We keep getting asked for a stud welding cell by shops that make sheet-metal enclosures. They put hundreds of M3 × 8 flanged studs on a panel by hand, and the positions drift. I want a six-axis stud welding robot with its own stand, welding head and small work table. Plan on 200 a year, priced in the middle of the market.

The arm has to carry 12 kg at the flange, head included, and reach 1,440 mm to the wrist centre. The wrist should hold 20 N m in bending and 10 N m in twist. I'd like at least 200°/s on the three big axes and 400°/s on the wrist. Studs should repeat within 0.2 mm. Panels are up to 250 × 500 mm and can lie 2.5 mm high or low without spoiling the weld. The table top should be 700 to 850 mm off the floor and take the customers' clamps for 8 mm T-slots. The wrist sits in spatter and wetting-agent mist, so make it IP67. What stands on the floor has to fit a bay of 1.4 × 1.3 m, hold down with M16 anchors, and weigh under 550 kg in all so a small forklift can place it.

Controller, welder and stud feeder are separate cabinets. You get six 200 V servo outputs with 5 V for the encoders, 24 V, 6 bar air, studs blown down a 10 mm tube, and the welder's lines in a 29 mm sleeve. Some customers will bolt the arm to a stand they already own: four M16 on a 260 mm square, plus two 12 mm dowels 200 mm apart, 132 mm to one side of centre. Others will swap the head for their own tools, which fit a 62 mm spigot with eight M4 and a 4 mm pin on a 56 mm circle.

The designer's answer:

**What the panel and the reach ask for**

1. **Load cases.** The worst holding case is the arm stretched level with 12 kg on the flange. The payload alone puts 12 × 9.81 × 1.385 m = 163 N m on the shoulder (J2). The worst case for the stand is J2 at its 1,500 N m peak with the arm upright. I add a horizontal force of 2,000 N acting 0.90 m above the column's foot, which gives about 3,300 N m.

2. **Links.** J2 stands 155 mm ahead of J1 and 450 mm up. The lower arm is 614 mm, and the wrist centre lies 640 mm ahead of and 200 mm above the elbow. Reach is 155 + 614 + √(640² + 200²) = 1,439.5 mm. With J2 directly over J1 the links would have to be 155 mm longer, costing J2 another 18 N m for the payload alone.

3. **Pedestal.** With the mounting face 487 mm above the floor, the wrist works about 163 mm above the shoulder when the head is on the table. Mounted straight on the floor plate, the arm would reach 155 mm less at that height. The table's near edge needs J3 at about 75° of its 85°.

4. **One floor plate for arm and table.** It keeps their positions fixed to each other. It measures 1,250 × 1,120 × 19 mm and weighs 208 kg. A 30 mm plate would weigh about 329 kg and take the cell to 576 kg, over the limit.

**Six axes, and what each can hold**

5. **Big axes.** J1 to J3 use 121:1 cycloidal reducers, whose angular contact bearings also carry the joint. The wrist needs less torque, so J4 and J5 have 50:1 strain wave sets behind belts. Motor torque is counted at 75 % efficiency, and the lower of motor and gearing is the rating.

| Axis | Needs, N m | Rated, N m | Set by | Speed, °/s |
|---|---|---|---|---|
| J1 | acceleration only | 412 | reducer | 260 |
| J2 | about 490 (estimate) | 600 | reducer | 230 |
| J3 | 91 payload, plus forearm | 245 | reducer | 260 |
| J4 | 20 | 36 | motor, 0.64 × 75 × 0.75 | 470 |
| J5 | 20 | 25 | reducer | 470 |
| J6 | 10 | 14 | motor, 0.48 × 41.1 × 0.75 = 14.8, rounded down | 700 |

   J4 and J5 turn their motors at 470/6 × 75 = 5,875 rpm, against a 6,000 rpm limit.

6. **Materials by position.** Base and turret are ductile iron, because their weight loads no lifting axis. Every casting from the lower arm outward is aluminium A356. J2 has about 110 N m to spare, which 18 kg more at the elbow would use up, and iron weighs 2.6 times as much.

7. **Wrist motors in the forearm's root.** They sit 235 and 314 mm behind the wrist and drive forward by belt. A motor outside the fork on the J5 axis would add 110 mm to a forearm 182 mm wide.

8. **Play at the stud.** J6 passes through bevel gears and a 16:74 spur mesh. That mesh has 0.12 mm of play at 37 mm radius, and the electrode's tip is about 320 mm from the J6 axis as it welds, so the stud could wander 1 mm. A sprung scissor gear holds both flanks: four springs × 32 N × 31.5 mm = 4 N m. The lapped bevels are set by shims; the 0.02 mm of play left in them is 0.09 mm at the stud.

9. **Wrist sealing.** J5 has a lip seal on the left and a V-ring on the right, outside both bearings. The flange has a lip seal, the wrist cap an O-ring, and each forearm cover a 1 mm gasket under twelve M4 screws.

**A live electrode on an earthed arm**

10. **Finding the panel.** A 25 mm air slide brings the head down to its own stop, and the panel pushes the sprung spindle in by 1 to 7 mm. A fixed spindle would need the arm to find each panel's height exactly. A hardened ring locks on the spindle wherever it stands, and a coil lifts it 2 mm. The coil gives 65 N against about 41 N of springs and weight as it starts to lift from the deepest push-in.

11. **Loading.** Studs are blown through a hollow pin. A 22 mm piston at 6 bar gives about 209 N, less up to 42 N of return spring, to push each one through the bronze collet.

12. **Insulation.** A 3 mm phenolic disc separates the head from the flange adapter, and its screws sit in phenolic cups. The spindle runs in acetal bushes, and a nylon lid covers the live top.

**Getting lines past the joints**

13. **Arm harness.** It loops round the J1 reducer in a trough in the base. Passing it through J1's centre would push the motor off the axis and add a gear. It then climbs inside the lower arm's closed box to the elbow, and the wrist motors' cables coil round the J4 spindle.

14. **Welder's lines.** The sleeve is clamped to the lower arm and ends at a junction box on the elbow. The lines go on through a 50 mm bore in J4, so J4's ±150° twists them instead of winding them round the forearm. The stud tube runs outside in wide arcs.

**Making 200 a year**

- Ten sand castings: base, turret, lower arm, elbow housing and cover, gear lid, forearm, its two covers, and wrist housing. They need draft, cores and 2 to 3 mm of stock on the main machined faces. The lower arm's closed box couldn't be milled from one block.
- Plates, sheet covers and guards: laser-cut steel or aluminium, folded where needed.
- Pedestal: a sawn square tube welded between two plates. The top is milled flat, tapped and reamed after welding.
- J4 spindle, trunnions and tool flange: turned, with bearing seats ground. J6 spur gears: hobbed and case-hardened.
- Table: sawn 40 mm slotted aluminium profile.
- Head lid and spray cover: sintered PA12, with no mould to pay for.
- Bought: motors with brakes and encoders, reducers, bevel gears, belts, pulleys, bearings, seals, connectors, slide, air cylinder, coil, valve and distance sensor.

**Assembly and service**

1. Weld the pedestal, bolt it to the floor plate, then dowel and bolt the base on.
2. Fit the J1 reducer and lay the base's cables round it. Add the turret and motor, then the connector panel.
3. Fit the J2 drive and lower arm, then the J3 reducer, elbow and J3 motor.
4. Fit J4 from behind; spindle and forearm from the front.
5. Build the wrist on the bench, slide it into the fork and push in both trunnions. Add gears, motors with their cables, belts and covers.
6. Lay the rest of the harness and close the lids.
7. Build the head on the flange, connect it, grease the gears and set up the table.

Slotted motor plates tension the belts. Grease for every axis but J4, which is greased for life, goes in from outside, and gauge-pin holes set each axis to zero, J6 only with this head fitted.

**Checked against the brief**

- Payload 12 kg: to be tested. J2's 490 N m rests on link masses not yet weighed, and J3's full load must be summed from them.
- Reach: met to the nearest millimetre, 1,439.5 mm.
- Wrist moments: met, 25 N m bending and 14 N m twist.
- Speeds: met by gearing, 230°/s against 200 at the slowest big axis (4,600 of 5,000 rpm) and 470°/s against 400 at the wrist. Loaded moves are to be tested.
- Stud repeatability 0.2 mm: to be tested. Above 4 N m the J6 mesh has play again.
- Panel height ±2.5 mm: the spindle's travel allows ±3 mm; weld quality at both ends is to be tested.
- Table: met, 300 × 600 mm, top at 776 mm (700 to 850 asked), 8 mm slots.
- IP67 wrist: to be tested.
- Bay: met, 1,250 × 1,120 mm in 1,400 × 1,300 mm.
- Mass: about 455 kg estimated, to be weighed. How a forklift lifts it isn't shown: the turret's sling lugs sit far behind the floor plate's middle, so the plate needs lifting eyes or fork pockets.
- Tool and supply interfaces: met, 62 mm spigot, eight M4 and a 4 mm pin on 56 mm; 10 mm stud tube, 29 mm sleeve, 61 of 72 connector poles.
- Customers' stands: bolt and dowel places match. Two round dowels may bind in the base's round holes, so one dowel must give way to a diamond pin, as on this stand, or one hole must become a slot.
- Anchors: 3,300 N m over the rear pair's 0.66 m pulls 5 kN; the site's anchors and floor must be checked for it.
- Price: not costed; quotes for 200 a year are needed.

Trade-offs I accept:

- With this head fitted, the controller must limit J6 to ±120° and J5 to 105° downward, to keep the head and its lines clear of the forearm.
- Anchor friction holds about 700 of J1's 1,029 N m; the anchors take the rest in shear, 0.5 kN each even on the rear pair alone.
- The welder's sleeve bends tighter over the last 15° of J3's upward travel, so its life needs testing. That stays open; if it wears early, the loop must be longer.

One weak spot I don't accept: the J1 stop takes peak torque (1,029 N m / 0.16 m = 6.4 kN), but not a full-speed crash at full reach, after which the arm could swing on into someone. Before release the stop must be able to halt the stretched arm with 12 kg at 260°/s, and that need is missed. Strength alone won't do it: the payload by itself, 1.54 m from J1, moves at 7.0 m/s and carries 293 J. At 6.4 kN that takes 46 mm of travel, and the whole bumper is 26 mm thick. Still to be worked out are the whole arm's energy, a stop that gives way far enough, how much of J1's ±170° it costs, and the force that the dog, the base and the arm's reducers can bear. The model still has the weaker stop. J2 and J3 use the same bumper and need the same sum.

design.py (build123d, millimetres) builds the pieces and their assembly, and ends with product, the parts list, where each made piece names the folder of its shop programs. Its other words: bodies: what moves as one, the first standing still; joins: how the copies of a body hold; joints: a tree, each at 0 in the pose drawn; stops: copies that meet at the end of a range; couples: gears, screws, belts and cables; springs: their two ends; cables: drawn only; order: each copy with the way it comes from, and how far; show: about six seconds of the product at work; stands: false if it is held, hung or bolted down; mounted: what a wall, door or bench holds; yearly: how many are made in a year; spec: the ratings, loads, sizes and flows of such a product; drives: what moves each axis; tools: tool points with their payload; unit: two parts of one bought reducer or screw. Part 1 of 6:

FILE: design.py
"""Six-axis stud welding robot (12 kg, 1440 mm) on its pedestal, with welding head and slotted table."""

import functools
import math
from bisect import bisect
from collections import defaultdict, namedtuple
from itertools import accumulate

from build123d import *


def polar(radius, angle, centre=(0, 0)):
    return centre[0] + radius * math.cos(math.radians(angle)), centre[1] + radius * math.sin(math.radians(angle))


def ring(pcd, count, start=0, centre=(0, 0)):
    return [polar(pcd / 2, start + 360 * k / count, centre) for k in range(count)]


def corners(width, height, centre=(0, 0), *radius):
    return [(centre[0] + a * width / 2, centre[1] + b * height / 2, *radius) for a, b in ((-1, -1), (1, -1), (1, 1), (-1, 1))]


def span(u0, u1, v0, v1, *radius):
    return corners(u1 - u0, v1 - v0, ((u0 + u1) / 2, (v0 + v1) / 2), *radius)


def swung(points, angle, centre=(0, 0)):
    return [(*polar(math.hypot(u, v), math.degrees(math.atan2(v, u)) + angle, centre), *radius) for u, v, *radius in points]


# ---------------------------------------------------------------- axes and pose
SHOULDER = (155, 450)  # J2 from J1 and from the mounting face
LOWER_ARM, ELBOW_RISE, FOREARM, WRIST = 614, 200, 640, 100
PASSAGE = 50  # clear bore through J4 and J6
POSE = {"J1": 5.5, "J2": 1.5, "J3": 60.3, "J4": -7}
PITCH, ROLL = math.radians(POSE["J2"] + POSE["J3"]), math.radians(POSE["J4"])
POSE["J5"] = -math.degrees(math.atan(math.tan(PITCH) / math.cos(ROLL)))  # the head hangs plumb
POSE["J6"] = -math.degrees(math.asin(math.cos(PITCH) * math.sin(ROLL)))
LIMITS = {"J1": (-170, 170), "J2": (-90, 155), "J3": (-140, 85), "J4": (-150, 150), "J5": (-90, 135), "J6": (-210, 210)}  # + lowers J2, J3, J5

# ---------------------------------------------------------------- stock and fits
STOCK = 3  # machining stock on castings
PLATE, HALF_INCH, THICK_SHEET, SHEET, THIN_SHEET = 19.05, 12.7, 4.76, 3.04, 1.52
PITCHES = {3: 0.5, 4: 0.7, 5: 0.8, 6: 1, 8: 1.25, 10: 1.5, 12: 1.75, 16: 2}
CLEAR = {3: 3.4, 4: 4.5, 5: 5.5, 6: 6.6, 8: 9, 10: 11, 16: 18}
PIPE_THREAD = (16.662, 1.337)  # Rc 3/8
SLIP = 0.04  # off every spigot that is pushed home by hand
TIGHT, SNUG, PUSH = 0.012, 0.004, 0.01  # one ring of a bearing is pressed, by TIGHT if it is large and SNUG if small; the other slides into H7, or onto a journal that is PUSH under
LEAD = 0.4  # lead-in chamfer
EDGE_BREAK = 0.5  # on the stand's plates
DOWEL, DIAMOND = (4, 12), (3.97, 1, 6.5)  # a diamond pin's head: across, land, high. It only clocks a piece that a round pin or a spigot centres
DIAMOND_SHANK = DOWEL[0] + 0.016  # p6, pressed into an H7 hole
KEY_SEATS = {2: (1.2, 1), 3: (1.8, 1.4), 4: (2.5, 1.8)}  # DIN 6885: depth in the shaft and in the hub, by width
KEY_CHAMFER = 0.2
ZERO_PIN, WRIST_ZERO_PIN = 6, 4  # with an axis at zero, a gauge pin passes through reamed holes in both of its links

# ---------------------------------------------------------------- stand and table
FLOOR = span(-280, 970, -560, 560, 50)
ANCHORS = [(x, side * y) for x, y in ((-240, 330), (935, 140)) for side in (-1, 1)]  # for the site's M16 anchors: friction alone holds 700 of J1's 1029 N m
FOOT_PLATE, FOOT_BOLTS = corners(520, 490, (0, 0), 30), [(x, y) for x in (-220, 220) for y in (-205, 0, 205)]
COLUMN, COLUMN_WALL, COLUMN_CORNER, COLUMN_HEIGHT = 228.6, 6.35, 10, 430.5
TOP_PLATE, TOP_FACED = corners(320, 312, (0, 0), 6), PLATE - 0.5
MOUNT = 2 * PLATE + COLUMN_HEIGHT + TOP_FACED
CELL, CORE_HOLE = 40, 6.8  # 40 series profile, slot 8
TABLE_AT, TABLE_WIDTH, TABLE_LENGTH = (802, 31), 300, 600
LEG_LENGTH, STRETCHER_HEIGHT = 704, 90
TABLE_GAP = (TABLE_WIDTH - 4 * CELL) / 3
INNER_RAIL, SIDE_RAIL, END_RAIL, SPACER_ROW = (TABLE_GAP + CELL) / 2, (TABLE_WIDTH - CELL) / 2, (TABLE_LENGTH - CELL) / 2, 93
LEG_BORES, LEG_FOOT_BOLTS = [(-CELL, 0), (0, 0), (CELL, 0)], corners(150, 56)

# ---------------------------------------------------------------- drives
Servo = namedtuple("Servo", "side length pilot pcd screw shaft reach key")
SERVO_1300, SERVO_850 = Servo(126, 176.5, 110, 145, 8, 19, 36, 6), Servo(126, 137, 110, 145, 8, 19, 36, 6)
SERVO_200, SERVO_150 = Servo(60, 90, 50, 70, 5, 11, 30, 4), Servo(40, 110, 30, 46, 4, 8, 18, 2)
Cycloid = namedtuple("Cycloid", "outer pilot carrier length flange screws screw crank back pcd bolts")
CYCLOID_60 = Cycloid(183, 160, 140, 69.5, 17, [spot for k in range(-2, 3) for spot in ring(172, 6, 10 * k)], 6, 37, 38, 90, 12)
CYCLOID_42 = Cycloid(159, 136, 118, 65.5, 17, ring(148, 16), 6, 32, 38, 90, 12)
CYCLOID_25 = Cycloid(133, 113, 94, 62, 22, ring(123, 16), 5, 27, 54, 74, 9)
CYCLOID_RATIO, CYCLOID_PINS, CASE_FLANGE = 121, 40, 20
EXHAUST_RECESS, EXHAUST_DEPTH, EXHAUST_BORE = 6.5, 7, 8  # grease that has passed a reducer gathers in a recess behind its carrier, and leaves by a cross hole
DRIVE_WALL, MOTOR_BACK = 16, CYCLOID_42.back  # behind a carrier's face: the wall, and its motor's face
INPUT_SEAL = (30, 47, 7)
BUMPER, BUMPER_HIGH, BUMPER_SUNK = corners(50, 26, (0, 0), 8), 30, 6  # its pocket takes the shear of a blow, its two M10 the tipping
BUMPER_SCREWS, BUMPER_FLOOR = ring(24, 2), 19
WAVE_RATIO, BACKLASH, BEVEL_BACKLASH, SHIM = 50, 0.06, 0.01, 0.5  # off each gear; shims are chosen at assembly
J4_TEETH, J5_TEETH, J6_TEETH, BEVEL_TEETH, FLANGE_TEETH = (50, 75), (24, 36), (18, 80), (16, 32), (16, 74)
BEVEL_MODULE, BELT_PITCH, BELT_WIDTH, PULLEY_WIDTH = 1, 3, 6, 9

# ---------------------------------------------------------------- base: z from the mounting face
BASE_FOOT, BASE_FOOT_TOP, BASE_DRUM, BASE_TOP = 300, 19, 298, 173
BASE_BOLTS, BASE_DOWELS = corners(260, 260), [(-100, -132), (100, -132)]
BASE_DOWEL, BASE_DIAMOND = (12, 24), (11.94, 1.5, 12.5)  # one round, one diamond
BASE_DIAMOND_SHANK = BASE_DOWEL[0] + 0.024  # p6
BOX_REAR, BOX_TOP = -240, 143
BASE_BOX = [(BOX_REAR - STOCK - 2, -146, 6), (-148.5, -146, 8), (-148.5, -104, 10), (-90, -104, 4), (-90, 104, 4), (-148.5, 104, 10), (-148.5, 146, 8), (BOX_REAR - STOCK - 2, 146, 6)]
J1_CARRIER, COLUMN_FLOOR, GREASE_PORTS = 180, 95, ring(90, 2)  # a drain for overhauls, and the inlet whose hose comes from the panel
GREASE_HOSE, J1_ZERO, BASE_BAND = COLUMN_FLOOR - 17, (0, 162), 290
J1_SEAT = J1_CARRIER - CYCLOID_42.flange - CASE_FLANGE
J1_STOP, J1_STOP_SEAT, J1_DOG = (177, 180), 141, (150, 170)  # radius and angle of the bumper
PANEL, PANEL_SCREWS = span(-143, 143, 6, 141, 4), [(y, z) for y in (-134, 0, 134) for z in (15, 132)]
MAIN_PLUG, USER_PLUG, AIR_PORTS = (80, 76), (2, 56), [(6, 102), (-112, 113)]  # the second port is J1's grease inlet
MAIN_PLUG_SCREWS, USER_PLUG_PITCH = corners(46, 66, MAIN_PLUG), 29
BATTERY_DOOR = (-76, 60)
BATTERY_DOOR_SCREWS, BATTERY_SCREWS = corners(90, 62, BATTERY_DOOR), [(-106, 78), (-46, 78)]
BOARD_AT, BOARD_SIZE, BOARD_THICK, BOARD_POST = (-76, 49), (72, 34), 1.6, 8
BOARD_HOLES, BOARD_INLET, BOARD_OUTLET = corners(62, 24), (-19, 7), (21, 0)
EARTH_SCREW, EARTH_SEAT, LUG_THICK = (114, 46), -168, 2.2
TRUNK, TRUNK_RADIUS, TRUNK_ANGLE, TRUNK_SEAT, CLIP_REACH = 32, 120.5, 125, 18, 7.5  # the clip at the fixed end of J1's cable loop
TRUNK_SCREW = polar(TRUNK_RADIUS - TRUNK / 2 - CLIP_REACH, TRUNK_ANGLE)

# ---------------------------------------------------------------- turret
TURRET_UNDER, TURRET_DISC, TURRET_BOX_TOP, TURRET_SIDE, WELL = 176, 342, 272, -178, 184
J2_CARRIER, CHEEK, CHEEK_FACE = -28, 188, -41
MOTOR_BASE, MOTOR_BASE_FLANGE, MOTOR_BASE_BOLTS = 168, (204, 12), ring(186, 12, 15)
BUTTRESS = [(186, -168, 168, -168, 168, 2, 0), (205, -160, 171, -166, 168, 2, 0), (232, -128, 179, -156, 166, 2.1, 0), (262, -72, 189, -140, 160, 2.3, 0),
            (300, -5, 201, -122, 146, 2.5, 0), (325, 32, 209, -90, 128, 2.6, 0), (348, 56, 217, -56, 102, 2.7, 0), (380, 70, 227, -40, 50, 3, 0),
            (410, 76, 232, -36, 10, 3, 0), (440, 78, 234, -34, 7, 3, 0)]
TURRET_BOX = [(38, TURRET_SIDE - STOCK, 3), (38, -118, 3), (-62, -60, 3), (-62, 172, 8), (-168, 172, 24), (-246, 0, 260), (-168, TURRET_SIDE - STOCK, 12)]
TURRET_BOX_FOOT = [(38, TURRET_SIDE - STOCK, 3), (38, -118, 3), (-62, -60, 3), (-62, 172, 8), (-146, 172, 24), (-224, 0, 260), (-146, TURRET_SIDE - STOCK, 12)]
TURRET_ROOM = [(-70, -168, 6), (-70, 165, 6), (-163, 165, 18), (-238, 0, 253), (-166, -168, 8)]
TURRET_ROOM_FOOT = [(-70, -168, 6), (-70, 165, 6), (-143, 165, 18), (-218, 0, 253), (-146, -168, 8)]
TURRET_LID = [(-20, TURRET_SIDE, 3), (-20, -116, 3), (-62, -116, 6), (-62, 172, 8), (-168, 172, 24), (-246, 0, 260), (-169, TURRET_SIDE, 12)]
LID_SCREWS = [(-72, -90), (-84, -169), (-160, -160), (-207, -55), (-207, 55), (-158, 157), (-75, 158)]
SIDE_COVER = [(-168, 270, 4), (-168, 236, 6), (-92, 184, 8), (36, 184, 8), (44, 225, 60), (10, 290, 30), (-50, 272, 60)]
SIDE_COVER_SCREWS = [(20, 193), (29, 226), (-78, 193), (-145, 241), (-62, 260)]
TURRET_DRAINS = [(-172, -70), (-172, 70), (-20, -155), (-95, 145)]
HOOD_AT, TURRET_BLOCK = (-112, 118), (-134, -84)
HARNESS_BLOCK, BLOCK_PITCH = (80, 34, 25.5), 70
FLOOR_SLOT, TURRET_FLOOR, RISERS = span(-138, -110, -34, 34, 13), 186, [((-128.5, 8), 15), ((-129, -8), 11), ((-115.5, 8), 7), ((-116, -8), 8)]
LID_SLOT, MOTOR_LEADS = corners(28, 56, HOOD_AT, 8), [((-105, 138), 8), ((-119, 100), 9)]
LOOM, LOOM_CLIP, LOOM_CLIP_TURN = 42, (-32, -144), -105
LOOM_SCREW = polar(LOOM / 2 - 1 + CLIP_REACH, LOOM_CLIP_TURN, LOOM_CLIP)
LID_PLUG_SCREWS = ring(BLOCK_PITCH, 2, 0, TURRET_BLOCK)
HOOD_SCREWS = [(HOOD_AT[0] + side, HOOD_AT[1]) for side in (-37, 37)]
ACCESSORY_HOLES = corners(90, 50, (0, 219))  # M10, 18 deep
J2_STOP, J2_LUG, J2_ZERO = (122, 125), 112, (104, 103)  # radius and angle of the bumper on the lower arm, radius of the lugs, and the zero pin
J2_LUGS = [J2_STOP[1] - limit - margin for limit, margin in zip(LIMITS["J2"], (-16, 16))]
J1_EXHAUST, J2_EXHAUST = (0, 72), (SHOULDER[0], J2_CARRIER + EXHAUST_DEPTH)

# ---------------------------------------------------------------- lower arm: from J2
ARM_PARTING = -100
ARM = [(*row, 4, ARM_PARTING) for row in ((0, -80, 80, -104, -70), (50, -98, 66, -116, -69), (110, -124, 24, -131, -70), (160, -138, -12, -140, -73), (220, -143, -31, -141, -78),
                                          (390, -143, -33, -141, -78), (460, -126, -18, -141, -75), (520, -93, 18, -137, -78), (570, -71, 48, -131, -85), (614, -60, 60, -122, -89))]
ARM_MIDDLE, ARM_INNER, ARM_WALL, ARM_HOLLOW = -88, -78, 10, [(-160, 156), (-101, 156), (-86, 192), (-86, 424), (-101, 460), (-160, 460)]  # a closed box, through which the loom runs
J2_HUB_FACE = J2_CARRIER - CYCLOID_60.flange - CASE_FLANGE
J2_SCREW_SEAT, J2_HUB_SIDE = -96, -106
J3_CARRIER = -44
J3_HUB_FACE = J3_CARRIER - CYCLOID_25.flange - CASE_FLANGE
MOUTHS = [([(-113, 190, 12), (-8, 8, 12), (34, 34, 12), (-57, 190, 12)], [(-108, 187, 12), (-78, 134, 12), (-43, 162, 12), (-58.5, 187, 12)]),  # rim and bed of the ramps that lead the loom in and out
          ([(-115, 426, 12), (-62, 426, 12), (-10, 578, 12), (-58, 596, 12)], [(-111, 429, 12), (-64, 429, 12), (-52, 464, 12), (-94, 478, 12)])]
CORE_PLUG, CORE_PLUGS, ARM_BOSSES = 56, [(ARM_MIDDLE, 250), (ARM_MIDDLE, 372)], [(-46, 213), (-46, 418)]
GUARD_POSTS, GUARD_SEAT = corners(80, 216, (ARM_MIDDLE, 318)), -142
GUARD = [(-136, 196, 20), (-116, 160, 8), (-38, 160, 8), (-38, 452, 8), (-128, 452, 8), (-136, 430, 20)]
SADDLES, SADDLE_PITCH, BUNDLE = [(-78, 180), (ARM_MIDDLE + 2, 432)], 44, 29
SADDLE_BORE = BUNDLE - 1  # grips the sleeve, so that the loop over the elbow keeps its length
SADDLE_SCREWS = [spot for saddle in SADDLES for spot in ring(SADDLE_PITCH, 2, 0, saddle)]
J2_GREASE, J3_GREASE = (0, -40), (0, LOWER_ARM + 40)
J3_STOP, J3_LUG, J3_ZERO, J3_EARS = (99, 255), 92, (0, 74), (90, 158)
ARM_STOPS = [(-74, J2_STOP, (0, 0)), (-82, J3_STOP, (0, LOWER_ARM))]  # seat, place and axis of each bumper
J3_LUG_AT = polar(J3_LUG, J3_STOP[1] + LIMITS["J3"][1] + 19)

# ---------------------------------------------------------------- elbow: from J3
J4_AXIS, BARREL, BARREL_REAR, BARREL_FRONT = (0, ELBOW_RISE), 156, 112, 267
ELBOW_SEAT, ELBOW_SIDE = 82, -139
ELBOW_WEB = [(-72, ELBOW_SEAT + STOCK, 16), (-72, -80, 70), (62, -80, 50), (262, 122, 16), (262, 190, 16), (116, 190, 16), (116, 126, 20), (74, ELBOW_SEAT + STOCK, 20)]
ELBOW_NECK = [(70, -69, 18), (260, 123, 18), (260, 188, 18), (118, 188, 18), (118, 125, 20), (70, 77, 18)]
ELBOW_ROOM = [(84, -42, 10), (228, 104, 10), (204, 130, 6), (144, 130, 6), (128, 122, 8), (84, 78, 10)]
J3_RIB = [(-19.5, 68.5, 3), (-28.5, 106, 14), (8, 106, 14), (66, 62, 6), (52, 46, 6), (20, 68.5, 60)]  # its end is the upper stop
J3_EXHAUST, WEB_BOSS = (J3_CARRIER + EXHAUST_DEPTH, 12), corners(28, 14, (133, 23), 6.5)
ELBOW_BOX = [(BARREL_REAR - STOCK, 260, 12), (126, 274, 25), (204, 274, 30), (246, 232, 30), (246, 148, 30), (204, 106, 30), (140, 96, 12), (BARREL_REAR - STOCK, 126, 12)]
ELBOW_BOX_ROOM = [(143, 259, 8), (198, 259, 20), (231, 226, 20), (231, 154, 20), (198, 122, 20), (143, 116, 8)]
ELBOW_COVER = [(100, 250, 20), (126, 274, 25), (204, 274, 30), (246, 232, 30), (246, 148, 30), (204, 106, 30), (140, 96, 12), (100, 136, 12)]
COVER_DOME = [(108, 242, 22), (128, 260, 22), (199, 260, 30), (232, 227, 30), (232, 153, 30), (199, 121, 30), (140, 114, 22), (108, 146, 22)]
COVER_CROWN = [(120, 224, 14), (133, 236, 14), (190, 236, 20), (208, 218, 20), (208, 155, 20), (190, 137, 20), (144, 132, 14), (120, 156, 14)]
COVER_TOP, COVER_FLANGE, LOOM_PLANE = -188, 6, -162
NECK_MOUTH, NECK_ANGLE, NECK_FLARE = (95, 100), 47, 5
ELBOW_COVER_SCREWS = [(154, 267), (198, 267), (239, 226), (239, 152), (200, 113), (154, 105)]
J4_MOTOR_ANGLE, J4_BELT = 200, 90  # centre distance for a belt of 369
J4_MOTOR = polar(J4_BELT, J4_MOTOR_ANGLE, J4_AXIS)
GEAR_LID_FACE, GEAR_LID_NOSE = 104, 76
J4_PLATE = [(-31, -31, 4), (-9, -44, 6), (9, -44, 6), (31, -31, 4), (31, 31, 4), (9, 44, 6), (-9, 44, 6), (-31, 31, 4)]
J4_PLATE_SLOTS, J4_PLATE_SEAT = [(0, -38), (0, 38)], BARREL_REAR - 3
J4_PLATE_SCREWS, J4_MOTOR_FACE = swung(J4_PLATE_SLOTS, J4_MOTOR_ANGLE, J4_MOTOR), J4_PLATE_SEAT - THICK_SHEET
GEAR_LID_SCREWS = [polar(71, a, J4_AXIS) for a in (-100, -40, 20, 80, 140)]
GEAR_LID_PIN_ANGLE = 110
GEAR_LID_PINS = ring(142, 2, GEAR_LID_PIN_ANGLE, J4_AXIS)  # one round, one diamond
GUIDE_SCREWS = ring(72, 2, 90, J4_AXIS)
J4_CASE, J4_PILOT, J4_SEAT, J4_OUTPUT, J4_CASE_BOLTS = 128, 108, 166, 183, ring(118, 8, 22.5)
J4_CASE_LENGTH, J4_FLANGE = 35, 8
J4_SHOULDER = J4_SEAT - J4_CASE_LENGTH + J4_FLANGE
J4_BELT_PLANE, J4_PULLEY_BORE, J4_PULLEY_BOLTS, SPINDLE_BOLTS, SPINDLE_WAY, J4_ZERO = 119.5, 57, ring(63, 6), ring(76, 8), (0, 38), (0, -70)
FOREARM_BOLTS = [polar(38, a + side * 22.5) for a in (0, 180) for side in (-1, 1)]  # M8; the joint stays shut to 1000 N m
J4_BEARING, J4_BEARING_SEAT, J4_SEAL = (100, 125, 13), 246, (100, 125, 7)
HAND_HOLE, HAND_HOLE_FACE = (125, 48), 39
HAND_HOLE_SCREWS = ring(56, 4, 45, HAND_HOLE)
ELBOW_PLUG, ELBOW_AIR, ELBOW_GLAND = (-114, 236), (-76, 250), (-128, 136)
ELBOW_BLOCK, ELBOW_BLOCK_SEAT = (165, 184), -175
ELBOW_BLOCK_SCREWS = ring(BLOCK_PITCH, 2, NECK_ANGLE + 90, ELBOW_BLOCK)
ELBOW_PAD, ELBOW_PAD_HOLES = ELBOW_RISE + 81, [(140, -50), (140, 50)]
JUNCTION = [(-192, 56, 14), (-182, 22, 14), (-82, 46, 10), (-82, ELBOW_SEAT - 1, 5), (28, ELBOW_SEAT - 1, 9), (28, 238, 10), (-134, 108, 80)]
JUNCTION_SCREWS = [(-45, -16), (-15, -16)]

# ---------------------------------------------------------------- forearm and wrist: from the wrist centre
FOREARM_ROOT, FOREARM_RIGHT, FOREARM_LEFT, FORK = -370, -74, 81, 64
ROOT_SEAT, ROOT_SPOT_FACE = FOREARM_ROOT + 10, 14  # under the heads of the four root screws
FOREARM_SIDE = [(FOREARM_ROOT, 78, 4), (FOREARM_ROOT, -26, 4), (-130, -26, 250), (60, -79, 59), (60, 54, 59), (-158, 78, 400)]
COVER_RIM = [(x, z, max(r, 8)) for x, z, r in FOREARM_SIDE]
FORK_GAP = [(90, -FORK), (90, FORK), (-122, FORK, 150), (-203, 40, 46), (-203, -40, 46), (-122, -FORK, 150)]
COVER_SCREWS = [(-354, 72), (-285, 72), (-190, 72), (-110, 66.5), (-24, 57), (48, 24), (42, -34), (-45, -43.5), (-122, -23), (-205, -20), (-295, -20), (-364, -6)]
GASKET, COVER_THICK, COVER_SKIN, COVER_LUG, COVER_BOSS = 1, 12.6, 4.4, 5, 13
J5_FLOOR, J6_FLOOR, J6_MOTOR_FLOOR = 71, -70, -63  # floors of the belt rooms
J5_BELT, J6_BELT, MOTOR_RISE = 240, 318.1, 51  # centre distances for belts of 570 and 786
J5_MOTOR, J6_MOTOR = ((-math.sqrt(c * c - MOTOR_RISE**2), MOTOR_RISE) for c in (J5_BELT, J6_BELT))
J5_BELT_PLANE, J6_BELT_PLANE = 84, -77.5
MOTOR_PLATE = [(-38, -21, 3), (38, -21, 3), (38, 6, 3), (21, 6, 2), (21, 20.5, 2), (-21, 20.5, 2), (-21, 6, 2), (-38, 6, 3)]
MOTOR_PLATE_SLOTS = [(-31, -7), (31, -7)]
TRUNNION_FLANGE, J5_TRUNNION, J6_TRUNNION = 97, 85, 76
TRUNNION_BOLTS = {"+y": ring(91, 8, 22.5), "-y": ring(91, 6, 15)}  # on the right their heads stand clear of both runs of the belt
HAND_WINDOW, PLUG_CABLE, PLUG_REACH = (44, 36), 7, 13  # behind each wrist motor, for its plug
J5_OUTPUT, J5_SPLINE, SPLINE_WIDTH, SPLINE_BOLTS, CUP_BOLTS = 35, 56.3, 7.5, ring(62, 12), ring(24, 8)  # size 20 cup set
FRICTION_SHIM = 0.15  # under the flexspline: its eight M3 then hold 120 N m
CUP_SEAT = J5_OUTPUT - FRICTION_SHIM
J5_BEARING, J5_SIDE_BEARING, J6_BEARING, FLANGE_SEAL, INNER_SEAL = (80, 100, 10), (40, 52, 7), (70, 100, 13), (80, 100, 7), (55, 63, 5)
BALL_BEARINGS = {"686": (6, 13, 5), "698": (8, 19, 6), "6800": (10, 19, 5), "6900": (10, 22, 6)}
WRIST_HALF, WRIST_BACK, WRIST_FACE, WRIST_NOSE, J6_BEARING_SEAT = 62, 45, 81, 95, 71
WRIST_BLOCK = [p for k in range(4) for p in swung([(WRIST_HALF, 25, 20), (56, 38, 10), (56, 56, 7), (38, 56, 10), (25, WRIST_HALF, 20)], 90 * k)]
WRIST_SCREWS, NIP = corners(98, 98), 0.2  # the cap stands off the housing by NIP, so that its screws squeeze the bearing's split ring
CAP_SEAL, CAP_GROOVE = (115, 2), (120.6, 1.4)  # an O-ring in the cap's face closes that gap, outside the layshaft's bore
JOURNAL_END = J6_BEARING_SEAT + NIP  # the flange's journal ends inside the bearing, so that the clamp ring squeezes the inner ring
J5_ZERO, J6_ZERO, SIDE_BEARING_SEAT = (50.5, -12), (28, 48), 55.5
# J5 is sealed outside both bearings: on the left a lip seal runs on the trunnion, on the right a V-ring bears on the wrist's bare milled face
J5_SEAL, V_RING, V_RING_ROOM = (J5_TRUNNION, J5_BEARING[1], 6), (55, 5, 7), 70  # the V-ring's shaft, section and fitted width
J5_BEARING_SEAT, J5_RELIEF, J5_PORT = 45, 43.5, (0, 38)
J5_SHOULDER = J5_BEARING_SEAT + J5_BEARING[2]
WRIST_PORTS = [("+z", 55, J5_PORT, 29), ("-z", -55, J5_PORT, 29), ("+z", 60.5, (63, -17), 27), ("-z", -60.5, (63, 17), 27), ("+z", 43, (0, -42), 21)]  # grease in and out: J5, J6's gear room, the bevels
LAYSHAFT = (-sum(FLANGE_TEETH) / 2, 0)
LAYSHAFT_KEEPER, GEAR_FLOOR, LAYSHAFT_BEARINGS, LAYSHAFT_END = (LAYSHAFT[0], 14), 55, (24, 49), 7
PINION_BEARINGS, PINION_END = (62.5, 69.5), 75.5
WHEEL_KEY, WAVE_KEY, PULLEY_KEY = ("+x", 10, 3, 10, 15), ("+y", 9, 3, 10, 63), ("+x", 8, 2, 8, J5_BELT_PLANE)  # side, shaft, width, length, middle
RING_GEAR_BOLTS, CLAMP_RING = ring(63, 8), 1.9
RING_GEAR_BACK, RING_GEAR_FACE = 61, J6_BEARING_SEAT - CLAMP_RING
Spring = namedtuple("Spring", "wire outer coils free fitted")
# Four springs of 32 N stand between the ring gear's screw heads and a scissor gear: up to 4 N m the pinion is held on both flanks, without play
SCISSOR_BACK, SCISSOR_SPRING, SCISSOR_SKEW, SCISSOR_CLIP = 55.7, Spring(0.8, 4, 7, 11.8, 10), 9, (53.4, 59, 1.1)
SCISSOR_SEATS = [(RING_GEAR_BOLTS[2 * k], 90 * (k + 1) + SCISSOR_SKEW) for k in range(4)]  # the screw, and the way that its spring points
SPIGOT, TOOL_BOLTS, TOOL_PIN = 62, ring(56, 8, 22.5), (0, 28)

# ---------------------------------------------------------------- welding head: from the flange's face, z up
ADAPTER, INSULATOR, ADAPTER_BOLTS = 8, 3, corners(44, 72)  # their earthed heads lie 7 clear of the slide frame
BACK = ADAPTER + INSULATOR
BED = BACK + HALF_INCH
BACK_PLATE = span(-50, 50, -158, 120, 3)
SLIDE_FRAME, SLIDE_WINDOW, FRAME_SCREWS = span(-47, 47, -158, 18, 3), span(-34, 34, -149, 8, 4), corners(81, 140, (0, -70))
RAIL_MIDDLE = -102
RAIL_SCREWS = corners(23, 80, (0, RAIL_MIDDLE))
CARRIAGE_AT, CARRIAGE_HIGH, STROKE = -94, 16, 25
CARRIAGE_SCREWS = corners(45, 20, (0, CARRIAGE_AT))
HEAD_BACK, HEAD_DEEP, HEAD_WIDE = BED + CARRIAGE_HIGH, 57.15, 63.5
HEAD_FRONT = HEAD_BACK + HEAD_DEEP
HEAD_TOP, HEAD_UNDER, HEAD_BOSS, HEAD_FLOOR = -43, -160, -190, -123
HEAD_STEP, COIL_SEAT, LID_TOP, LID_WALL, HEAD_LID_SCREWS = 56, -68, 20, 2.5, [(46, -13), (46, 13)]  # all live parts lie in this step, under the lid
GUN, SLIDE_ROD = (76, 0), (BED + 22.5, 0)
SPINDLE, SPINDLE_BORE, SPINDLE_TIP, SPINDLE_TOP, FINE_THREAD = 12.7, 6.5, -240, -50, (10, 1)
LOADING_PIN, PLUNGE, LOADING_STROKE = 6.35, 10, 12  # for ISO 13918 PT studs M3 x 8, flange 4.5
NOSE_SCREW = (0, HEAD_UNDER + 10)
# The work pushes the spindle in by 1 to 7, through the flat lift ring; that sets the spring's force. The armature's first 0.4 cock the ring
# on its sleeve, and the rest of its stroke lifts the stud by 2 from wherever it stands. Thinner shims give less lift
COIL, LIFT_SHIM, LIFT, PUSH_IN = (36, 30), 1, 2.4, 4
COIL_TOP = COIL_SEAT + LIFT_SHIM
POLE, RING_SEAT, SLEEVE_SEAT = COIL_TOP - COIL[1], HEAD_FLOOR + 12, HEAD_FLOOR + 2
LIFT_SLEEVE, LIFT_RING, RING_PLAY, HOOK, HOOK_SHOULDER, ARMATURE_SPRINGS = 20, 2.8, 0.03, (14, 0), 3, ring(27.5, 2, 90)
COIL_SCREWS = [(GUN[0], side * 24) for side in (-1, 1)]
CYLINDER_FOOT, CYLINDER_SCREWS = 52, corners(30, 24, (0, 81))
HEAD_COVER_SCREWS = [(50, -50), (50, -94)]
SPRAY_AT, SPRAY_SCREWS = (-4, 0), [(-14, -122), (14, -122)]
SENSOR_AT = (HEAD_BACK + 10, -26)
SENSOR_SCREWS = ring(10, 2, 0, SENSOR_AT)
STAY_SCREWS = [(BACK + HALF_INCH / 2, z) for z in (62, 79)]
BRACKET_SCREWS, BRACKET_PLUGS = [(-34, 110), (34, 110)], [(-14, 138), (0, 208)]  # weld cable, signals
BRACKET_UNIONS = [(14, 138), (14, 160), (0, 178), (-14, 160)]  # slide up, slide down, loader, spray


# ---------------------------------------------------------------- sculpted bodies
def section(x, y0, y1, z0, z1, n, mid, slope):
    """The outline across X at x: y0 to y1 wide at height mid, z0 to z1 high. n: 2 an ellipse, 3 full, 6 nearly square; (above, below) if they differ. Both halves lean in from mid by slope, the draft."""
    y, half, edges = (y0 + y1) / 2, (y1 - y0) / 2, []
    for high, power in zip((z1 - mid, z0 - mid), n if isinstance(n, tuple) else (n, n)):
        lean = min(slope * abs(high), 0.6 * half)
        turns = [k * math.pi / 400 for k in range(401)]
        rise = [abs(math.sin(t)) ** (2 / power) if 0 < k < 400 else 0 for k, t in enumerate(turns)]
        fine = [Vector(x, y + (half - lean * r) * math.copysign(abs(math.cos(t)) ** (2 / power), math.cos(t)), mid + high * r) for t, r in zip(turns, rise)]
        run = [0, *accumulate((b - a).length for a, b in zip(fine, fine[1:]))]
        spots = [(bisect(run, s := run[-1] * k / 12) - 1, s) for k in range(1, 12)]
        points = [fine[0], *(fine[i] + (fine[i + 1] - fine[i]) * ((s - run[i]) / (run[i + 1] - run[i])) for i, s in spots), fine[-1]]
        ways = [Vector(0, -lean, way * high).normalized() * (run[-1] / 12) for way in (1, -1)]
        edges.append(Edge.make_spline(points, ways, parameters=list(range(13)), scale=False))
    return Wire(edges)


def even(rows):
    """Rows at even steps, on curves that pass through the given ones and never overshoot them: a loft through uneven sections bulges."""
    flat = [(*r[:5], *(r[5] if isinstance(r[5], tuple) else (r[5], r[5])), r[6]) for r in rows]
    steps = [math.hypot(b[0] - a[0], max(abs(v - u) for u, v in zip(a[1:5], b[1:5]))) for a, b in zip(flat, flat[1:])]
    rates = [[(v - u) / h for u, v in zip(a, b)] for a, b, h in zip(flat, flat[1:], steps)]
    slopes = [rates[0], *([2 * p * q / (p + q) if p * q > 0 else 0 for p, q in zip(a, b)] for a, b in zip(rates, rates[1:])), rates[-1]]
    out, count = [], min(max(round(sum(steps) / 15), 20), 40)
    for i in range(count):
        s, k = i * sum(steps) / (count - 1), 0
        while k < len(steps) - 1 and s > steps[k]:
            s, k = s - steps[k], k + 1
        t, h = s / steps[k], steps[k]
        r = [(1 + 2 * t) * (1 - t) ** 2 * a + t * (1 - t) ** 2 * h * p + t * t * (3 - 2 * t) * b + t * t * (t - 1) * h * q for a, b, p, q in zip(flat[k], flat[k + 1], slopes[k], slopes[k + 1])]
        out.append((*r[:5], (r[5], r[6]), r[7]))
    return out


def upright(rows, wall=0, draft=1.5):
    """A smooth solid along z through rows (z, x0, x1, y0, y1, fullness, parting); with wall, the room inside it."""
    def slope(k, i):
        a, b = rows[max(k - 1, 0)], rows[min(k + 1, len(rows) - 1)]
        return (b[i] - a[i]) / (b[0] - a[0])

    rows = [(r[0], *(r[i] + wall * math.hypot(1, slope(k, i)) * (1 if i % 2 else -1) for i in range(1, 5)), *r[5:]) for k, r in enumerate(rows)]
    plane = Plane((0, 0, 0), x_dir=(0, 0, 1), z_dir=(0, 1, 0))
    return Solid.make_loft([plane * section(*r, math.tan(math.radians(draft))) for r in even(rows)])


# ---------------------------------------------------------------- features
# A feature stands on a level of one axis. Its spots and outlines are (y, z) across x, (x, z) across y and (x, y) across z.
# "way" is the side that a machined feature opens to: "+z", "-y".
CUT = Mode.SUBTRACT
MACHINED = []  # the machined features of the piece being built, in their order


def point(axis, level, spot=(0, 0)):
    u, v = spot[:2]
    return Vector(*{"x": (level, u, v), "y": (u, level, v), "z": (u, v, level)}[axis[-1]])


def sign(way):
    return -1 if way[0] == "-" else 1


def toward(way):
    return point(way, sign(way))


def moved(spots, by):
    return [(s[0] + by[0], s[1] + by[1], *s[2:]) for s in spots]


def turns(points):
    """Each corner of an outline, with the directions in and out of it, and its radius."""
    flat = [Vector(*p[:2]) for p in points]
    return [(p, (p - flat[k - 1]).normalized(), (flat[(k + 1) % len(flat)] - p).normalized(), (*points[k], 0)[2]) for k, p in enumerate(flat)]


def inset(points, by):
    """The outline moved inward."""
    hand = math.copysign(1, sum(a[0] * b[1] - a[1] * b[0] for a, b in zip(points, points[1:] + points[:1])))
    out = []
    for p, a, b, radius in turns(points):
        q = p + Vector(-a.Y - b.Y, a.X + b.X) * (hand * by / (1 + a.dot(b)))
        out.append((q.X, q.Y, radius and max(radius - by * hand * math.copysign(1, a.cross(b).Z), min(radius, 2))))
    return out


def outline(points, axis="z", level=0):
    """A sketch through corners (u, v) or (u, v, radius)."""
    arcs = []
    for p, a, b, radius in turns(points):
        half = math.acos(max(-1, min(1, a.dot(b)))) / 2
        run = radius * math.tan(half)
        arc = [p - a * run, p + (b - a).normalized() * radius * (1 / math.cos(half) - 1), p + b * run] if run > 1e-6 else [p]
        arcs.append([point(axis, level, (q.X, q.Y)) for q in arc])
    edges = []
    for arc, following in zip(arcs, arcs[1:] + arcs[:1]):
        if len(arc) == 3:
            edges.append(Edge.make_three_point_arc(*arc))
        if (arc[-1] - following[0]).length > 1e-5:
            edges.append(Edge.make_line(arc[-1], following[0]))
    return Face(Wire(edges))


def pad(axis, start, end, points, draft=0, edge=0, to=None, mode=Mode.ADD):
    """Extrudes an outline, or lofts it to a drafted or a second one; edge rounds its far rim."""
    if draft:
        to = inset(points, abs(end - start) * math.tan(math.radians(draft)))
    sketch = outline(points, axis, start)
    with BuildPart() as feature:
        if to:
            loft([sketch, outline(to, axis, end)], ruled=True)
        else:
            extrude(sketch, abs(end - start), point(axis, end - start).normalized())
        if edge:
            fillet(feature.faces().sort_by(Axis((0, 0, 0), point(axis, end - start)))[-1].edges(), edge)
    add(feature.part, mode=mode)


def round_body(axis, spot, profile):
    """A solid of revolution from corners (radius, level) or (radius, level, corner radius)."""
    plane = Plane(point(axis, 0, spot), x_dir=point(axis, 0, polar(1, 0)), z_dir=point(axis, 1))
    return plane * Solid.revolve(outline(profile, "y"), 360, Axis.Z)


def spun(axis, spot, profile, mode=Mode.ADD):
    add(round_body(axis, spot, profile), mode=mode)


def boss(axis, start, end, spots, d, draft=0, edge=0, mode=Mode.ADD):
    tip = d / 2 - abs(end - start) * math.tan(math.radians(draft))
    add([round_body(axis, s, [(0, start), (d / 2, start), (tip, end, edge), (0, end)]) for s in spots], mode=mode)


def faced(way, level, points, rise=2 * STOCK):
    """Mills away all that stands up to rise above level, inside the outline."""
    MACHINED.append(dict(kind="face", way=way, level=level, points=points, rise=rise))
    pad(way, level, level + sign(way) * rise, points, mode=CUT)


def hole(kind, way, level, spots, profile, **sizes):
    MACHINED.append(dict(kind=kind, way=way, level=level, spots=spots, **sizes))
    add([round_body(way, s, [(r, level - sign(way) * deep) for r, deep in profile]) for s in spots], mode=CUT)


def bored(way, level, spots, d, depth=0, rise=2 * STOCK, fit=False):
    """A flat-bottomed bore or spot face; a fit is H7 and has a lead-in."""
    mouth = [(d / 2 + LEAD, -rise), (d / 2 + LEAD, 0), (d / 2, LEAD)] if fit else [(d / 2, -rise)]
    hole("bore", way, level, spots, [(0, -rise), *mouth, (d / 2, depth), (0, depth)], d=d, depth=depth, rise=rise, fit=fit)


def seated(way, level, spot, d, depth):
    bored(way, level, [spot], d, depth, rise=0.01, fit=True)


def drilled(way, level, spots, d, depth, rise=0, kind="drill"):
    hole(kind, way, level, spots, [(0, -rise), (d / 2, -rise), (d / 2, depth), (0, depth + 0.3 * d)], d=d, depth=depth, rise=rise)


def back_faced(way, level, spots, d, through, depth=4):
    """Spot faces on the far side of a wall, cut through its holes."""
    hole("back", way, level, spots, [(0, 0), (d / 2, 0), (d / 2, depth), (0, depth)], d=d, depth=depth, through=through)


def sunk_hole(way, level, spots, d, depth):
    """A drilled hole with its mouth broken."""
    hole("drill", way, level, spots, [(0, 0), (d / 2 + EDGE_BREAK, 0), (d / 2, EDGE_BREAK), (d / 2, depth), (0, depth + 0.3 * d)], d=d, depth=depth, rise=0, sink=d + 2 * EDGE_BREAK)


def reamed(way, level, spots, d, depth):
    r = d / 2 - 0.1
    hole("ream", way, level, spots, [(0, 0), (d / 2, 0), (d / 2, depth), (r, depth), (r, depth + 1), (0, depth + 1 + 0.6 * r)], d=d, depth=depth, core=2 * r, deep=depth + 1, rise=0)


def tapped(way, level, spots, d, depth, through=False, pitch=None, rise=0, flat=False):
    pitch = pitch or PITCHES[d]
    core, depth = round(d - pitch + 0.01, 1), depth + 2.5 * pitch * through
    deep, tip = depth + (0.5 if through else 2) * pitch, 0 if flat else 0.3 * core
    hole("tap", way, level, spots, [(0, -rise), (d / 2, -rise), (d / 2, depth), (core / 2, depth), (core / 2, deep), (0, deep + tip)],
         d=d, depth=depth, pitch=pitch, core=core, deep=deep, rise=rise, flat=flat)


def grooved(way, level, points, depth):
    faced(way, level - sign(way) * depth, points, depth)
    MACHINED[-1]["kind"] = "slot"


def ring_groove(way, level, spot, inner, d, depth):
    """A flat-bottomed groove in a face, between two diameters, with a lead-in on both rims."""
    profile = [(inner / 2 - LEAD, 0), (d / 2 + LEAD, 0), (d / 2, LEAD), (d / 2, depth), (inner / 2, depth), (inner / 2, LEAD)]
    hole("ring", way, level, [spot], profile, d=d, inner=inner, depth=depth)


def keyway(way, shaft, width, length, middle):
    grooved(way, shaft / 2, corners(width, length, (0, middle), width / 2), KEY_SEATS[width][0])


def steps(start, runs, inside, lead):
    """One side of a turned profile from runs (diameter, up to) or (diameter, up to, end diameter), with its edges chamfered."""
    line, hand = [], -1 if inside else 1
    for k, (d, end, *taper) in enumerate(runs):
        r0, r1 = d / 2, (taper or [d])[0] / 2
        before = hand * (r0 - line[-1][0]) if k else 9
        after = hand * (r1 - runs[k + 1][0] / 2) if k + 1 < len(runs) else 9
        first = [(r0 - hand * lead, start), (r0, start + lead)] if d and lead and before > lead else [(r0, start)]
        line += first[1:] if first[:1] == line[-1:] else first
        line += [(r1, end - lead), (r1 - hand * lead, end)] if d and lead and after > lead else [(r1, end)]
        start = end
    return line


def turned(start, outside, inside=None, lead=LEAD):
    """Revolves a stepped profile about z."""
    outer, inner = steps(start, outside, False, lead), steps(start, inside or [(0, outside[-1][1])], True, lead)
    MACHINED.append(dict(kind="turn", outer=outer, inner=inner))
    revolve(outline(outer + inner[::-1], "y"), Axis.Z)


def plate(axis, start, thick, points, *openings):
    """A flat blank: an outline less openings, each (spots, diameter) or an outline."""
    MACHINED.append(dict(kind="plate", axis=axis, start=start, thick=thick, points=points, openings=openings))
    pad(axis, start, start + thick, points)
    for opening in openings:
        if isinstance(opening, tuple):
            boss(axis, start, start + thick, *opening, mode=CUT)
        else:
            pad(axis, start, start + thick, opening, mode=CUT)


def broken(part, *levels):
    """Chamfers a plate's rim on its faces at those heights."""
    faces = part.faces().filter_by(Plane.XY)
    chamfer([edge for z in levels for edge in faces.filter_by_position(Axis.Z, z - 0.01, z + 0.01).sort_by(SortBy.AREA)[-1].outer_wire().edges()], EDGE_BREAK)


def disc(d, centre=(0, 0)):
    return corners(d, d, centre, d / 2)


def flank(teeth, radius, backlash=BACKLASH):
    """Half a tooth's angle at that radius: module 1, 20 degrees, less the backlash."""
    pressure = math.radians(20)
    angle = math.acos(min(1, teeth / 2 * math.cos(pressure) / radius))
    return math.degrees((math.pi / 2 - backlash) / teeth + math.tan(pressure) - pressure - math.tan(angle) + angle)


def hobbed(teeth, start, end):
    """Cuts the gaps of a module 1 spur gear; a tooth stands on +x."""
    MACHINED.append(dict(kind="hob", teeth=teeth, start=start, end=end))
    radii = [teeth / 2 + h for h in (-1.25, -0.5, 0.3, 1.25)]
    sides = [[Vector(*polar(r, 180 / teeth + side * (180 / teeth - flank(teeth, r))), start) for r in radii] for side in (-1, 1)]
    gap = Face(Wire([Edge.make_spline(sides[0]), Edge.make_line(sides[0][-1], sides[1][-1]), Edge.make_spline(sides[1]), Edge.make_line(sides[1][0], sides[0][0])]))
    with PolarLocations(0, teeth):
        add(Solid.extrude(gap, (0, 0, end - start)), mode=CUT)


def at_stop(points, stop, centre=(0, 0)):
    return swung(moved(points, (stop[0], 0)), stop[1], centre)


def bumper_pocket(way, level, stop, centre=(0, 0)):
    faced(way, level, at_stop(inset(BUMPER, -0.05), stop, centre), BUMPER_SUNK + 1)
    tapped(way, level, at_stop(BUMPER_SCREWS, stop, centre), 10, 19)


def carrier_bolts(c):
    """Twelve M10 on 90 hold 3200 N m by friction, and nine on 74 hold 1650: more than their reducers' emergency stop torques."""
    return ring(c.pcd, c.bolts, 180 / c.bolts)


def grease_way(way, level, spot, depth):
    tapped(way, level, [spot], 10, 10, pitch=1)
    drilled(way, level, [spot], EXHAUST_BORE, depth)


# ---------------------------------------------------------------- base
@functools.cache
def base_skin():
    with BuildPart() as skin:
        pad("z", -STOCK, BASE_FOOT_TOP + 1.6, corners(BASE_FOOT, BASE_FOOT, (0, 0), 14), draft=1.5, edge=2)
        for angle in (-90, 0, 90):  # reference pads
            pad("z", -STOCK, BASE_FOOT_TOP - 1, swung(span(140, BASE_FOOT / 2 + 2, -30, 30, 2), angle), draft=1.5)
        boss("z", -STOCK, BOX_TOP, [(0, 0)], BASE_DRUM, draft=1.1)
        boss("z", BOX_TOP, BASE_TOP + STOCK, [(0, 0)], BASE_BAND, draft=1.1)
        pad("z", -STOCK, BOX_TOP, BASE_BOX, draft=1.1)
        pad("z", -STOCK, BASE_FOOT_TOP + 1.6, span(-170, -140, -143, 143), draft=1.5)
        pad("z", BOX_TOP - 4, J1_STOP_SEAT + BUMPER_SUNK, at_stop(inset(BUMPER, -10), J1_STOP), draft=3)
    return skin.part


@functools.cache
def base_room():
    with BuildPart() as room:  # the harness trough round the reducer's column, and the connector box
        spun("z", (0, 0), [(0, 104), (65, 104, 6), (65, J1_SEAT + STOCK), (85, J1_SEAT + STOCK), (85, 118, 10), (78, 100, 10), (79, 10, 8), (141, 10, 8), (138, 190), (0, 190)])
        pad("z", 10, BOX_TOP - 8, [(-224, -137, 6), (-160, -137, 6), (-160, -95, 14), (-100, -95), (-100, 95), (-160, 95, 14), (-160, 137, 6), (-224, 137, 6)])
        pad("x", BOX_REAR - 20, -210, span(-127, 127, 23, 125, 8))
        pad("x", -90, -60, disc(24, (0, GREASE_HOSE)))
        pad("z", BOX_TOP, 117, at_stop(inset(BUMPER, -4), J1_STOP), draft=3, edge=4, mode=CUT)
        boss("x", BASE_BAND / 2, BASE_BAND / 2 - 14, [J1_ZERO], 16, draft=3, edge=2, mode=CUT)
        boss("x", -150, EARTH_SEAT, [EARTH_SCREW], 17, draft=3, mode=CUT)
        boss("z", 0, TRUNK_SEAT, [TRUNK_SCREW], 19, draft=3, mode=CUT)
    return room.part


@functools.cache
def base_hollow():
    with BuildPart() as hollow:
        boss("z", -20, COLUMN_FLOOR, [(0, 0)], 142, draft=1.5, edge=8)
    return hollow.part


@functools.cache
def base_casting():
    return base_skin() - base_room() - base_hollow()


def make_base():
    casting = base_casting()
    with BuildPart() as base:
        add(casting)
        tapped("-z", COLUMN_FLOOR, GREASE_PORTS, 10, 9, through=True, pitch=1)
        tapped("-x", EARTH_SEAT, [EARTH_SCREW], 5, 8)
        tapped("+z", TRUNK_SEAT, [TRUNK_SCREW], 5, 8)
        faced("-z", 0, span(-340, 250, -250, 250))
        drilled("-z", 0, BASE_BOLTS, CLEAR[16], BASE_FOOT_TOP + 2)
        reamed("-z", 0, BASE_DOWELS, 12, BASE_FOOT_TOP + 3)
        faced("+z", BASE_TOP, corners(500, 500))
        bored("+z", J1_SEAT, [(0, 0)], 176)
        seated("+z", J1_SEAT, (0, 0), CYCLOID_42.pilot, 24)
        tapped("+z", J1_SEAT, CYCLOID_42.screws, CYCLOID_42.screw, 13)
        bored("+z", BASE_FOOT_TOP, BASE_BOLTS, 32)
        bumper_pocket("+z", J1_STOP_SEAT, J1_STOP)
        faced("-x", BOX_REAR, span(-250, 250, -100, 250), 10)
        tapped("-x", BOX_REAR, PANEL_SCREWS, 5, 10.5)
        reamed("+x", BASE_BAND / 2, [J1_ZERO], ZERO_PIN, 8)
    return base.part

# ---------------------------------------------------------------- turret
@functools.cache
def turret_skin():
    buttress = upright(BUTTRESS)
    with BuildPart() as skin:
        add(buttress)
        boss("z", TURRET_UNDER, 192, [(0, 0)], TURRET_DISC)
        pad("z", TURRET_UNDER + 2, TURRET_BOX_TOP + STOCK, TURRET_BOX_FOOT, to=TURRET_BOX)
        boss("z", 460, 214, [(0, 0)], WELL, edge=3, mode=CUT)
        spun("y", SHOULDER, [(0, CHEEK_FACE), (CHEEK / 2 - 1.5, CHEEK_FACE, 6), (CHEEK / 2, 0), (CHEEK / 2 - 0.5, J2_CARRIER + MOTOR_BACK + STOCK), (0, J2_CARRIER + MOTOR_BACK + STOCK)])
        for angle in J2_LUGS:  # each stands on a web of the cheek
            web = swung(span(70, J2_LUG + 19, -19, 19, 18), angle, SHOULDER)
            pad("y", 0, CHEEK_FACE - 1, web, draft=1.5, edge=2)
            pad("y", 0, 8, web, draft=3, edge=5)
            boss("y", CHEEK_FACE, -58, [polar(J2_LUG, angle, SHOULDER)], 30, draft=2, edge=3)
        pad("y", 0, CHEEK_FACE + 1, swung(span(78, J2_ZERO[0] + 10, -10, 10, 9), J2_ZERO[1], SHOULDER), draft=1.5)
        pad("x", *J1_DOG, [(-15, 180), (-10, 152, 4), (10, 152, 4), (15, 180)])  # J1 stop dog
        for x, z in ACCESSORY_HOLES[:2]:
            pad("y", 120, 178, span(x - 13, x + 13, z - 13, z + 63, 12), draft=1.5)
        for side in (-1, 1):  # sling lugs
            pad("y", side * 92, side * 160, span(72, 136, 198, 222, 10), draft=1.5, edge=4)
    return skin.part


@functools.cache
def turret_hollow():
    inner = upright([(160, *BUTTRESS[0][1:]), *BUTTRESS[:7]], 8)
    with BuildPart() as hollow:
        add(inner)
        spun("z", (0, 0), [(0, 150), (109, 150), (109, 214), (WELL / 2 + 8, 226), (WELL / 2 + 8, 400), (0, 400)], mode=CUT)
        pad("z", 150, 400, [(-200, -200), (68, -200), (68, -128), (46, -110), (-30, -66), (-54, 0), (-54, 200), (-200, 200)], mode=CUT)
        pad("z", 150, 200, span(146, 200, -18, 18, 6), mode=CUT)
        for x, z in ACCESSORY_HOLES[:2]:
            pad("y", 146, 178, span(x - 12, x + 12, z - 12, z + 62, 11), mode=CUT)
    return hollow.part


@functools.cache
def turret_room():
    with BuildPart() as room:  # the harness box, its hole to the base and its side exit
        pad("z", TURRET_FLOOR, TURRET_BOX_TOP + 10, TURRET_ROOM_FOOT, to=TURRET_ROOM)
        pad("z", 202, TURRET_BOX_TOP + 10, [(-90, -166), (-52, -166), (-52, -200), (60, -200), (60, -136), (20, -128), (-60, -80), (-90, -80)])
        spun("z", (0, 0), [(0, 150), (109, 150), (109, 214), (WELL / 2 + 7, 226), (WELL / 2 + 7, 400), (0, 400)], mode=CUT)
        boss("z", 180, 300, LID_SCREWS, 18, mode=CUT)
        boss("y", -190, -158, SIDE_COVER_SCREWS[2:], 17, mode=CUT)
        pad("y", -190, -161, moved(span(-7, 7, -30, 7, 6), SIDE_COVER_SCREWS[1]), mode=CUT)
        pad("z", 160, 190, FLOOR_SLOT)
    return room.part


def turret_rooms():
    return [turret_hollow(), turret_room(), round_body("z", (0, 0), span(0, MOTOR_BASE / 2 - STOCK, 150, 220))]


@functools.cache
def turret_casting():
    return turret_skin() - turret_rooms()


def make_turret():
    casting, motor_face = turret_casting(), J2_CARRIER + MOTOR_BACK
    with BuildPart() as turret:
        add(casting)
        bored("-z", TURRET_UNDER, [(0, 0)], MOTOR_BASE_FLANGE[0] + 1, MOTOR_BASE_FLANGE[1], rise=2)
        seated("-z", TURRET_UNDER + MOTOR_BASE_FLANGE[1], (0, 0), MOTOR_BASE, 28)
        tapped("-z", TURRET_UNDER + MOTOR_BASE_FLANGE[1], MOTOR_BASE_BOLTS, 8, 16)
        drilled("-z", TURRET_UNDER, TURRET_DRAINS, 6.6, 27)
        faced("+z", TURRET_BOX_TOP, [(-280, -215), (-34, -215), (-34, -90, 10), (-48, -62, 10), (-48, 215), (-280, 215)], 4)
        tapped("+z", TURRET_BOX_TOP, LID_SCREWS, 5, 11)
        bored("-y", CHEEK_FACE - 2, [SHOULDER], CYCLOID_60.outer + 4, rise=12)
        carrier_seat(J2_CARRIER, SHOULDER, CYCLOID_60, 16)
        faced("-y", TURRET_SIDE, span(-280, 150, 80, 380), 8)
        tapped("-y", TURRET_SIDE, SIDE_COVER_SCREWS, 5, 11)
        faced("+y", motor_face, corners(130, 130, SHOULDER, 12), 45)
        motor_pocket("+y", motor_face, SHOULDER, CYCLOID_60)
        tapped("+y", 178, ACCESSORY_HOLES, 10, 18)
        reamed("+y", 0, [polar(*J2_ZERO, SHOULDER)], ZERO_PIN, -CHEEK_FACE)
        reamed("+x", J1_DOG[1], [J1_ZERO], ZERO_PIN, 21)
        grease_way("+z", SHOULDER[1] + CHEEK / 2, J2_EXHAUST, 62)
    return turret.part


def carrier_seat(face, spot, c, rise):
    bored("-y", face - 4, [spot], c.pilot + 4, rise=rise)
    seated("-y", face - 4, spot, c.carrier, 4)
    bored("-y", face, [spot], c.pcd - 14, EXHAUST_RECESS, rise=0)


def motor_pocket(way, face, spot, c):
    """A main motor's pilot and threads, the input seal's seat and the holes of the carrier's bolts."""
    depth = c.back - DRIVE_WALL
    floor = face - sign(way) * depth
    seated(way, face, spot, SERVO_850.pilot, depth)
    seated(way, floor, spot, *INPUT_SEAL[1:])
    bored(way, floor, [spot], 42, DRIVE_WALL + 1, rise=0)
    drilled(way, floor, moved(carrier_bolts(c), spot), CLEAR[10], DRIVE_WALL + 1)
    tapped(way, face, ring(SERVO_850.pcd, 4, 45, spot), SERVO_850.screw, 16)


# ---------------------------------------------------------------- lower arm
@functools.cache
def lower_arm_skin():
    beam = upright(ARM)
    with BuildPart() as skin:
        add(beam)
        spun("y", (0, 0), [(0, J2_HUB_FACE + STOCK), (93.5, J2_HUB_FACE + STOCK), (94.5, ARM_PARTING), (94.3, J2_HUB_SIDE, 2), (59, J2_HUB_SIDE, 3), (55, -114, 5), (0, -114)])
        spun("y", (0, LOWER_ARM), [(0, J3_HUB_FACE + STOCK), (70, J3_HUB_FACE + STOCK), (70.5, ARM_PARTING), (69.5, -129, 12), (0, -129)])
        for angle in J3_EARS:
            spun("y", polar(J3_ZERO[1], angle, (0, LOWER_ARM)), [(0, -86), (6.5, -86), (7, ARM_PARTING), (6.2, -122, 1.5), (0, -122)])
        for rim, bed in MOUTHS:
            pad("y", -145, ARM_PARTING - 0.5, rim, to=bed, mode=CUT)
        boss("y", ARM_PARTING, GUARD_SEAT - 2, GUARD_POSTS, 20, draft=2)
        for level, *stop in ARM_STOPS:
            pad("y", -96, level + BUMPER_SUNK, at_stop(inset(BUMPER, -9), *stop), draft=3)
        boss("y", -96, J2_HUB_FACE - 1, [polar(*J2_ZERO)], 22, draft=3)
        boss("y", -96, ARM_INNER + 7, ARM_BOSSES, 20, draft=3, edge=3)
        boss("y", -120, -133, [J3_GREASE], 22, draft=5)
    return skin.part


@functools.cache
def lower_arm_room():
    inner = upright(ARM[2:8], ARM_WALL)
    with BuildPart() as room:  # the beam's hollow, and the grease rooms over the reducers' gears
        add(inner)
        pad("x", -160, 40, ARM_HOLLOW, mode=Mode.INTERSECT)
        boss("y", GUARD_SEAT, GUARD_SEAT + 20, GUARD_POSTS, 18, draft=2, edge=3, mode=CUT)
        boss("y", ARM_PARTING, ARM_INNER + 4, CORE_PLUGS, CORE_PLUG - 2 * STOCK)
        spun("y", (0, 0), [(0, -55), (77.5, -55), (75, -98, 5), (56, -98.5, 3), (52, -106, 4), (0, -106)])
        spun("y", (0, LOWER_ARM), [(0, -75), (54, -75), (52, -120, 8), (0, -120)])
    return room.part


@functools.cache
def lower_arm_casting():
    return lower_arm_skin() - lower_arm_room()


def make_lower_arm():
    casting = lower_arm_casting()
    with BuildPart() as arm:
        add(casting)
        for spot, level, wall in ((J2_GREASE, -114, 8), (J3_GREASE, -133, 13)):
            tapped("-y", level, [spot], 10, wall, through=True, pitch=1)
        bored("+y", J2_HUB_FACE, [(0, 0)], 190)
        seated("+y", J2_HUB_FACE, (0, 0), CYCLOID_60.pilot, 27)
        drilled("+y", J2_HUB_FACE, CYCLOID_60.screws, CLEAR[6], J2_HUB_FACE - J2_SCREW_SEAT + 1)
        bored("+y", J3_HUB_FACE, [(0, LOWER_ARM)], 141, rise=12)
        seated("+y", J3_HUB_FACE, (0, LOWER_ARM), CYCLOID_25.pilot, 15)
        tapped("+y", J3_HUB_FACE, moved(CYCLOID_25.screws, (0, LOWER_ARM)), CYCLOID_25.screw, 13)
        for stop in ARM_STOPS:
            bumper_pocket("+y", *stop)
        for spot in CORE_PLUGS:
            seated("+y", ARM_INNER + 0.5, spot, CORE_PLUG, ARM_WALL + 3)
        tapped("+y", ARM_INNER + 7, ARM_BOSSES, 6, 10)
        reamed("+y", J2_HUB_FACE - 1, [polar(*J2_ZERO)], ZERO_PIN, 10)
        reamed("+y", -86, moved([J3_ZERO], (0, LOWER_ARM)), ZERO_PIN, 37)
        bored("-y", J2_SCREW_SEAT, CYCLOID_60.screws, 11, rise=34)
        bored("-y", GUARD_SEAT, GUARD_POSTS, 20)
        tapped("-y", GUARD_SEAT, GUARD_POSTS, 6, 12)
    return arm.part
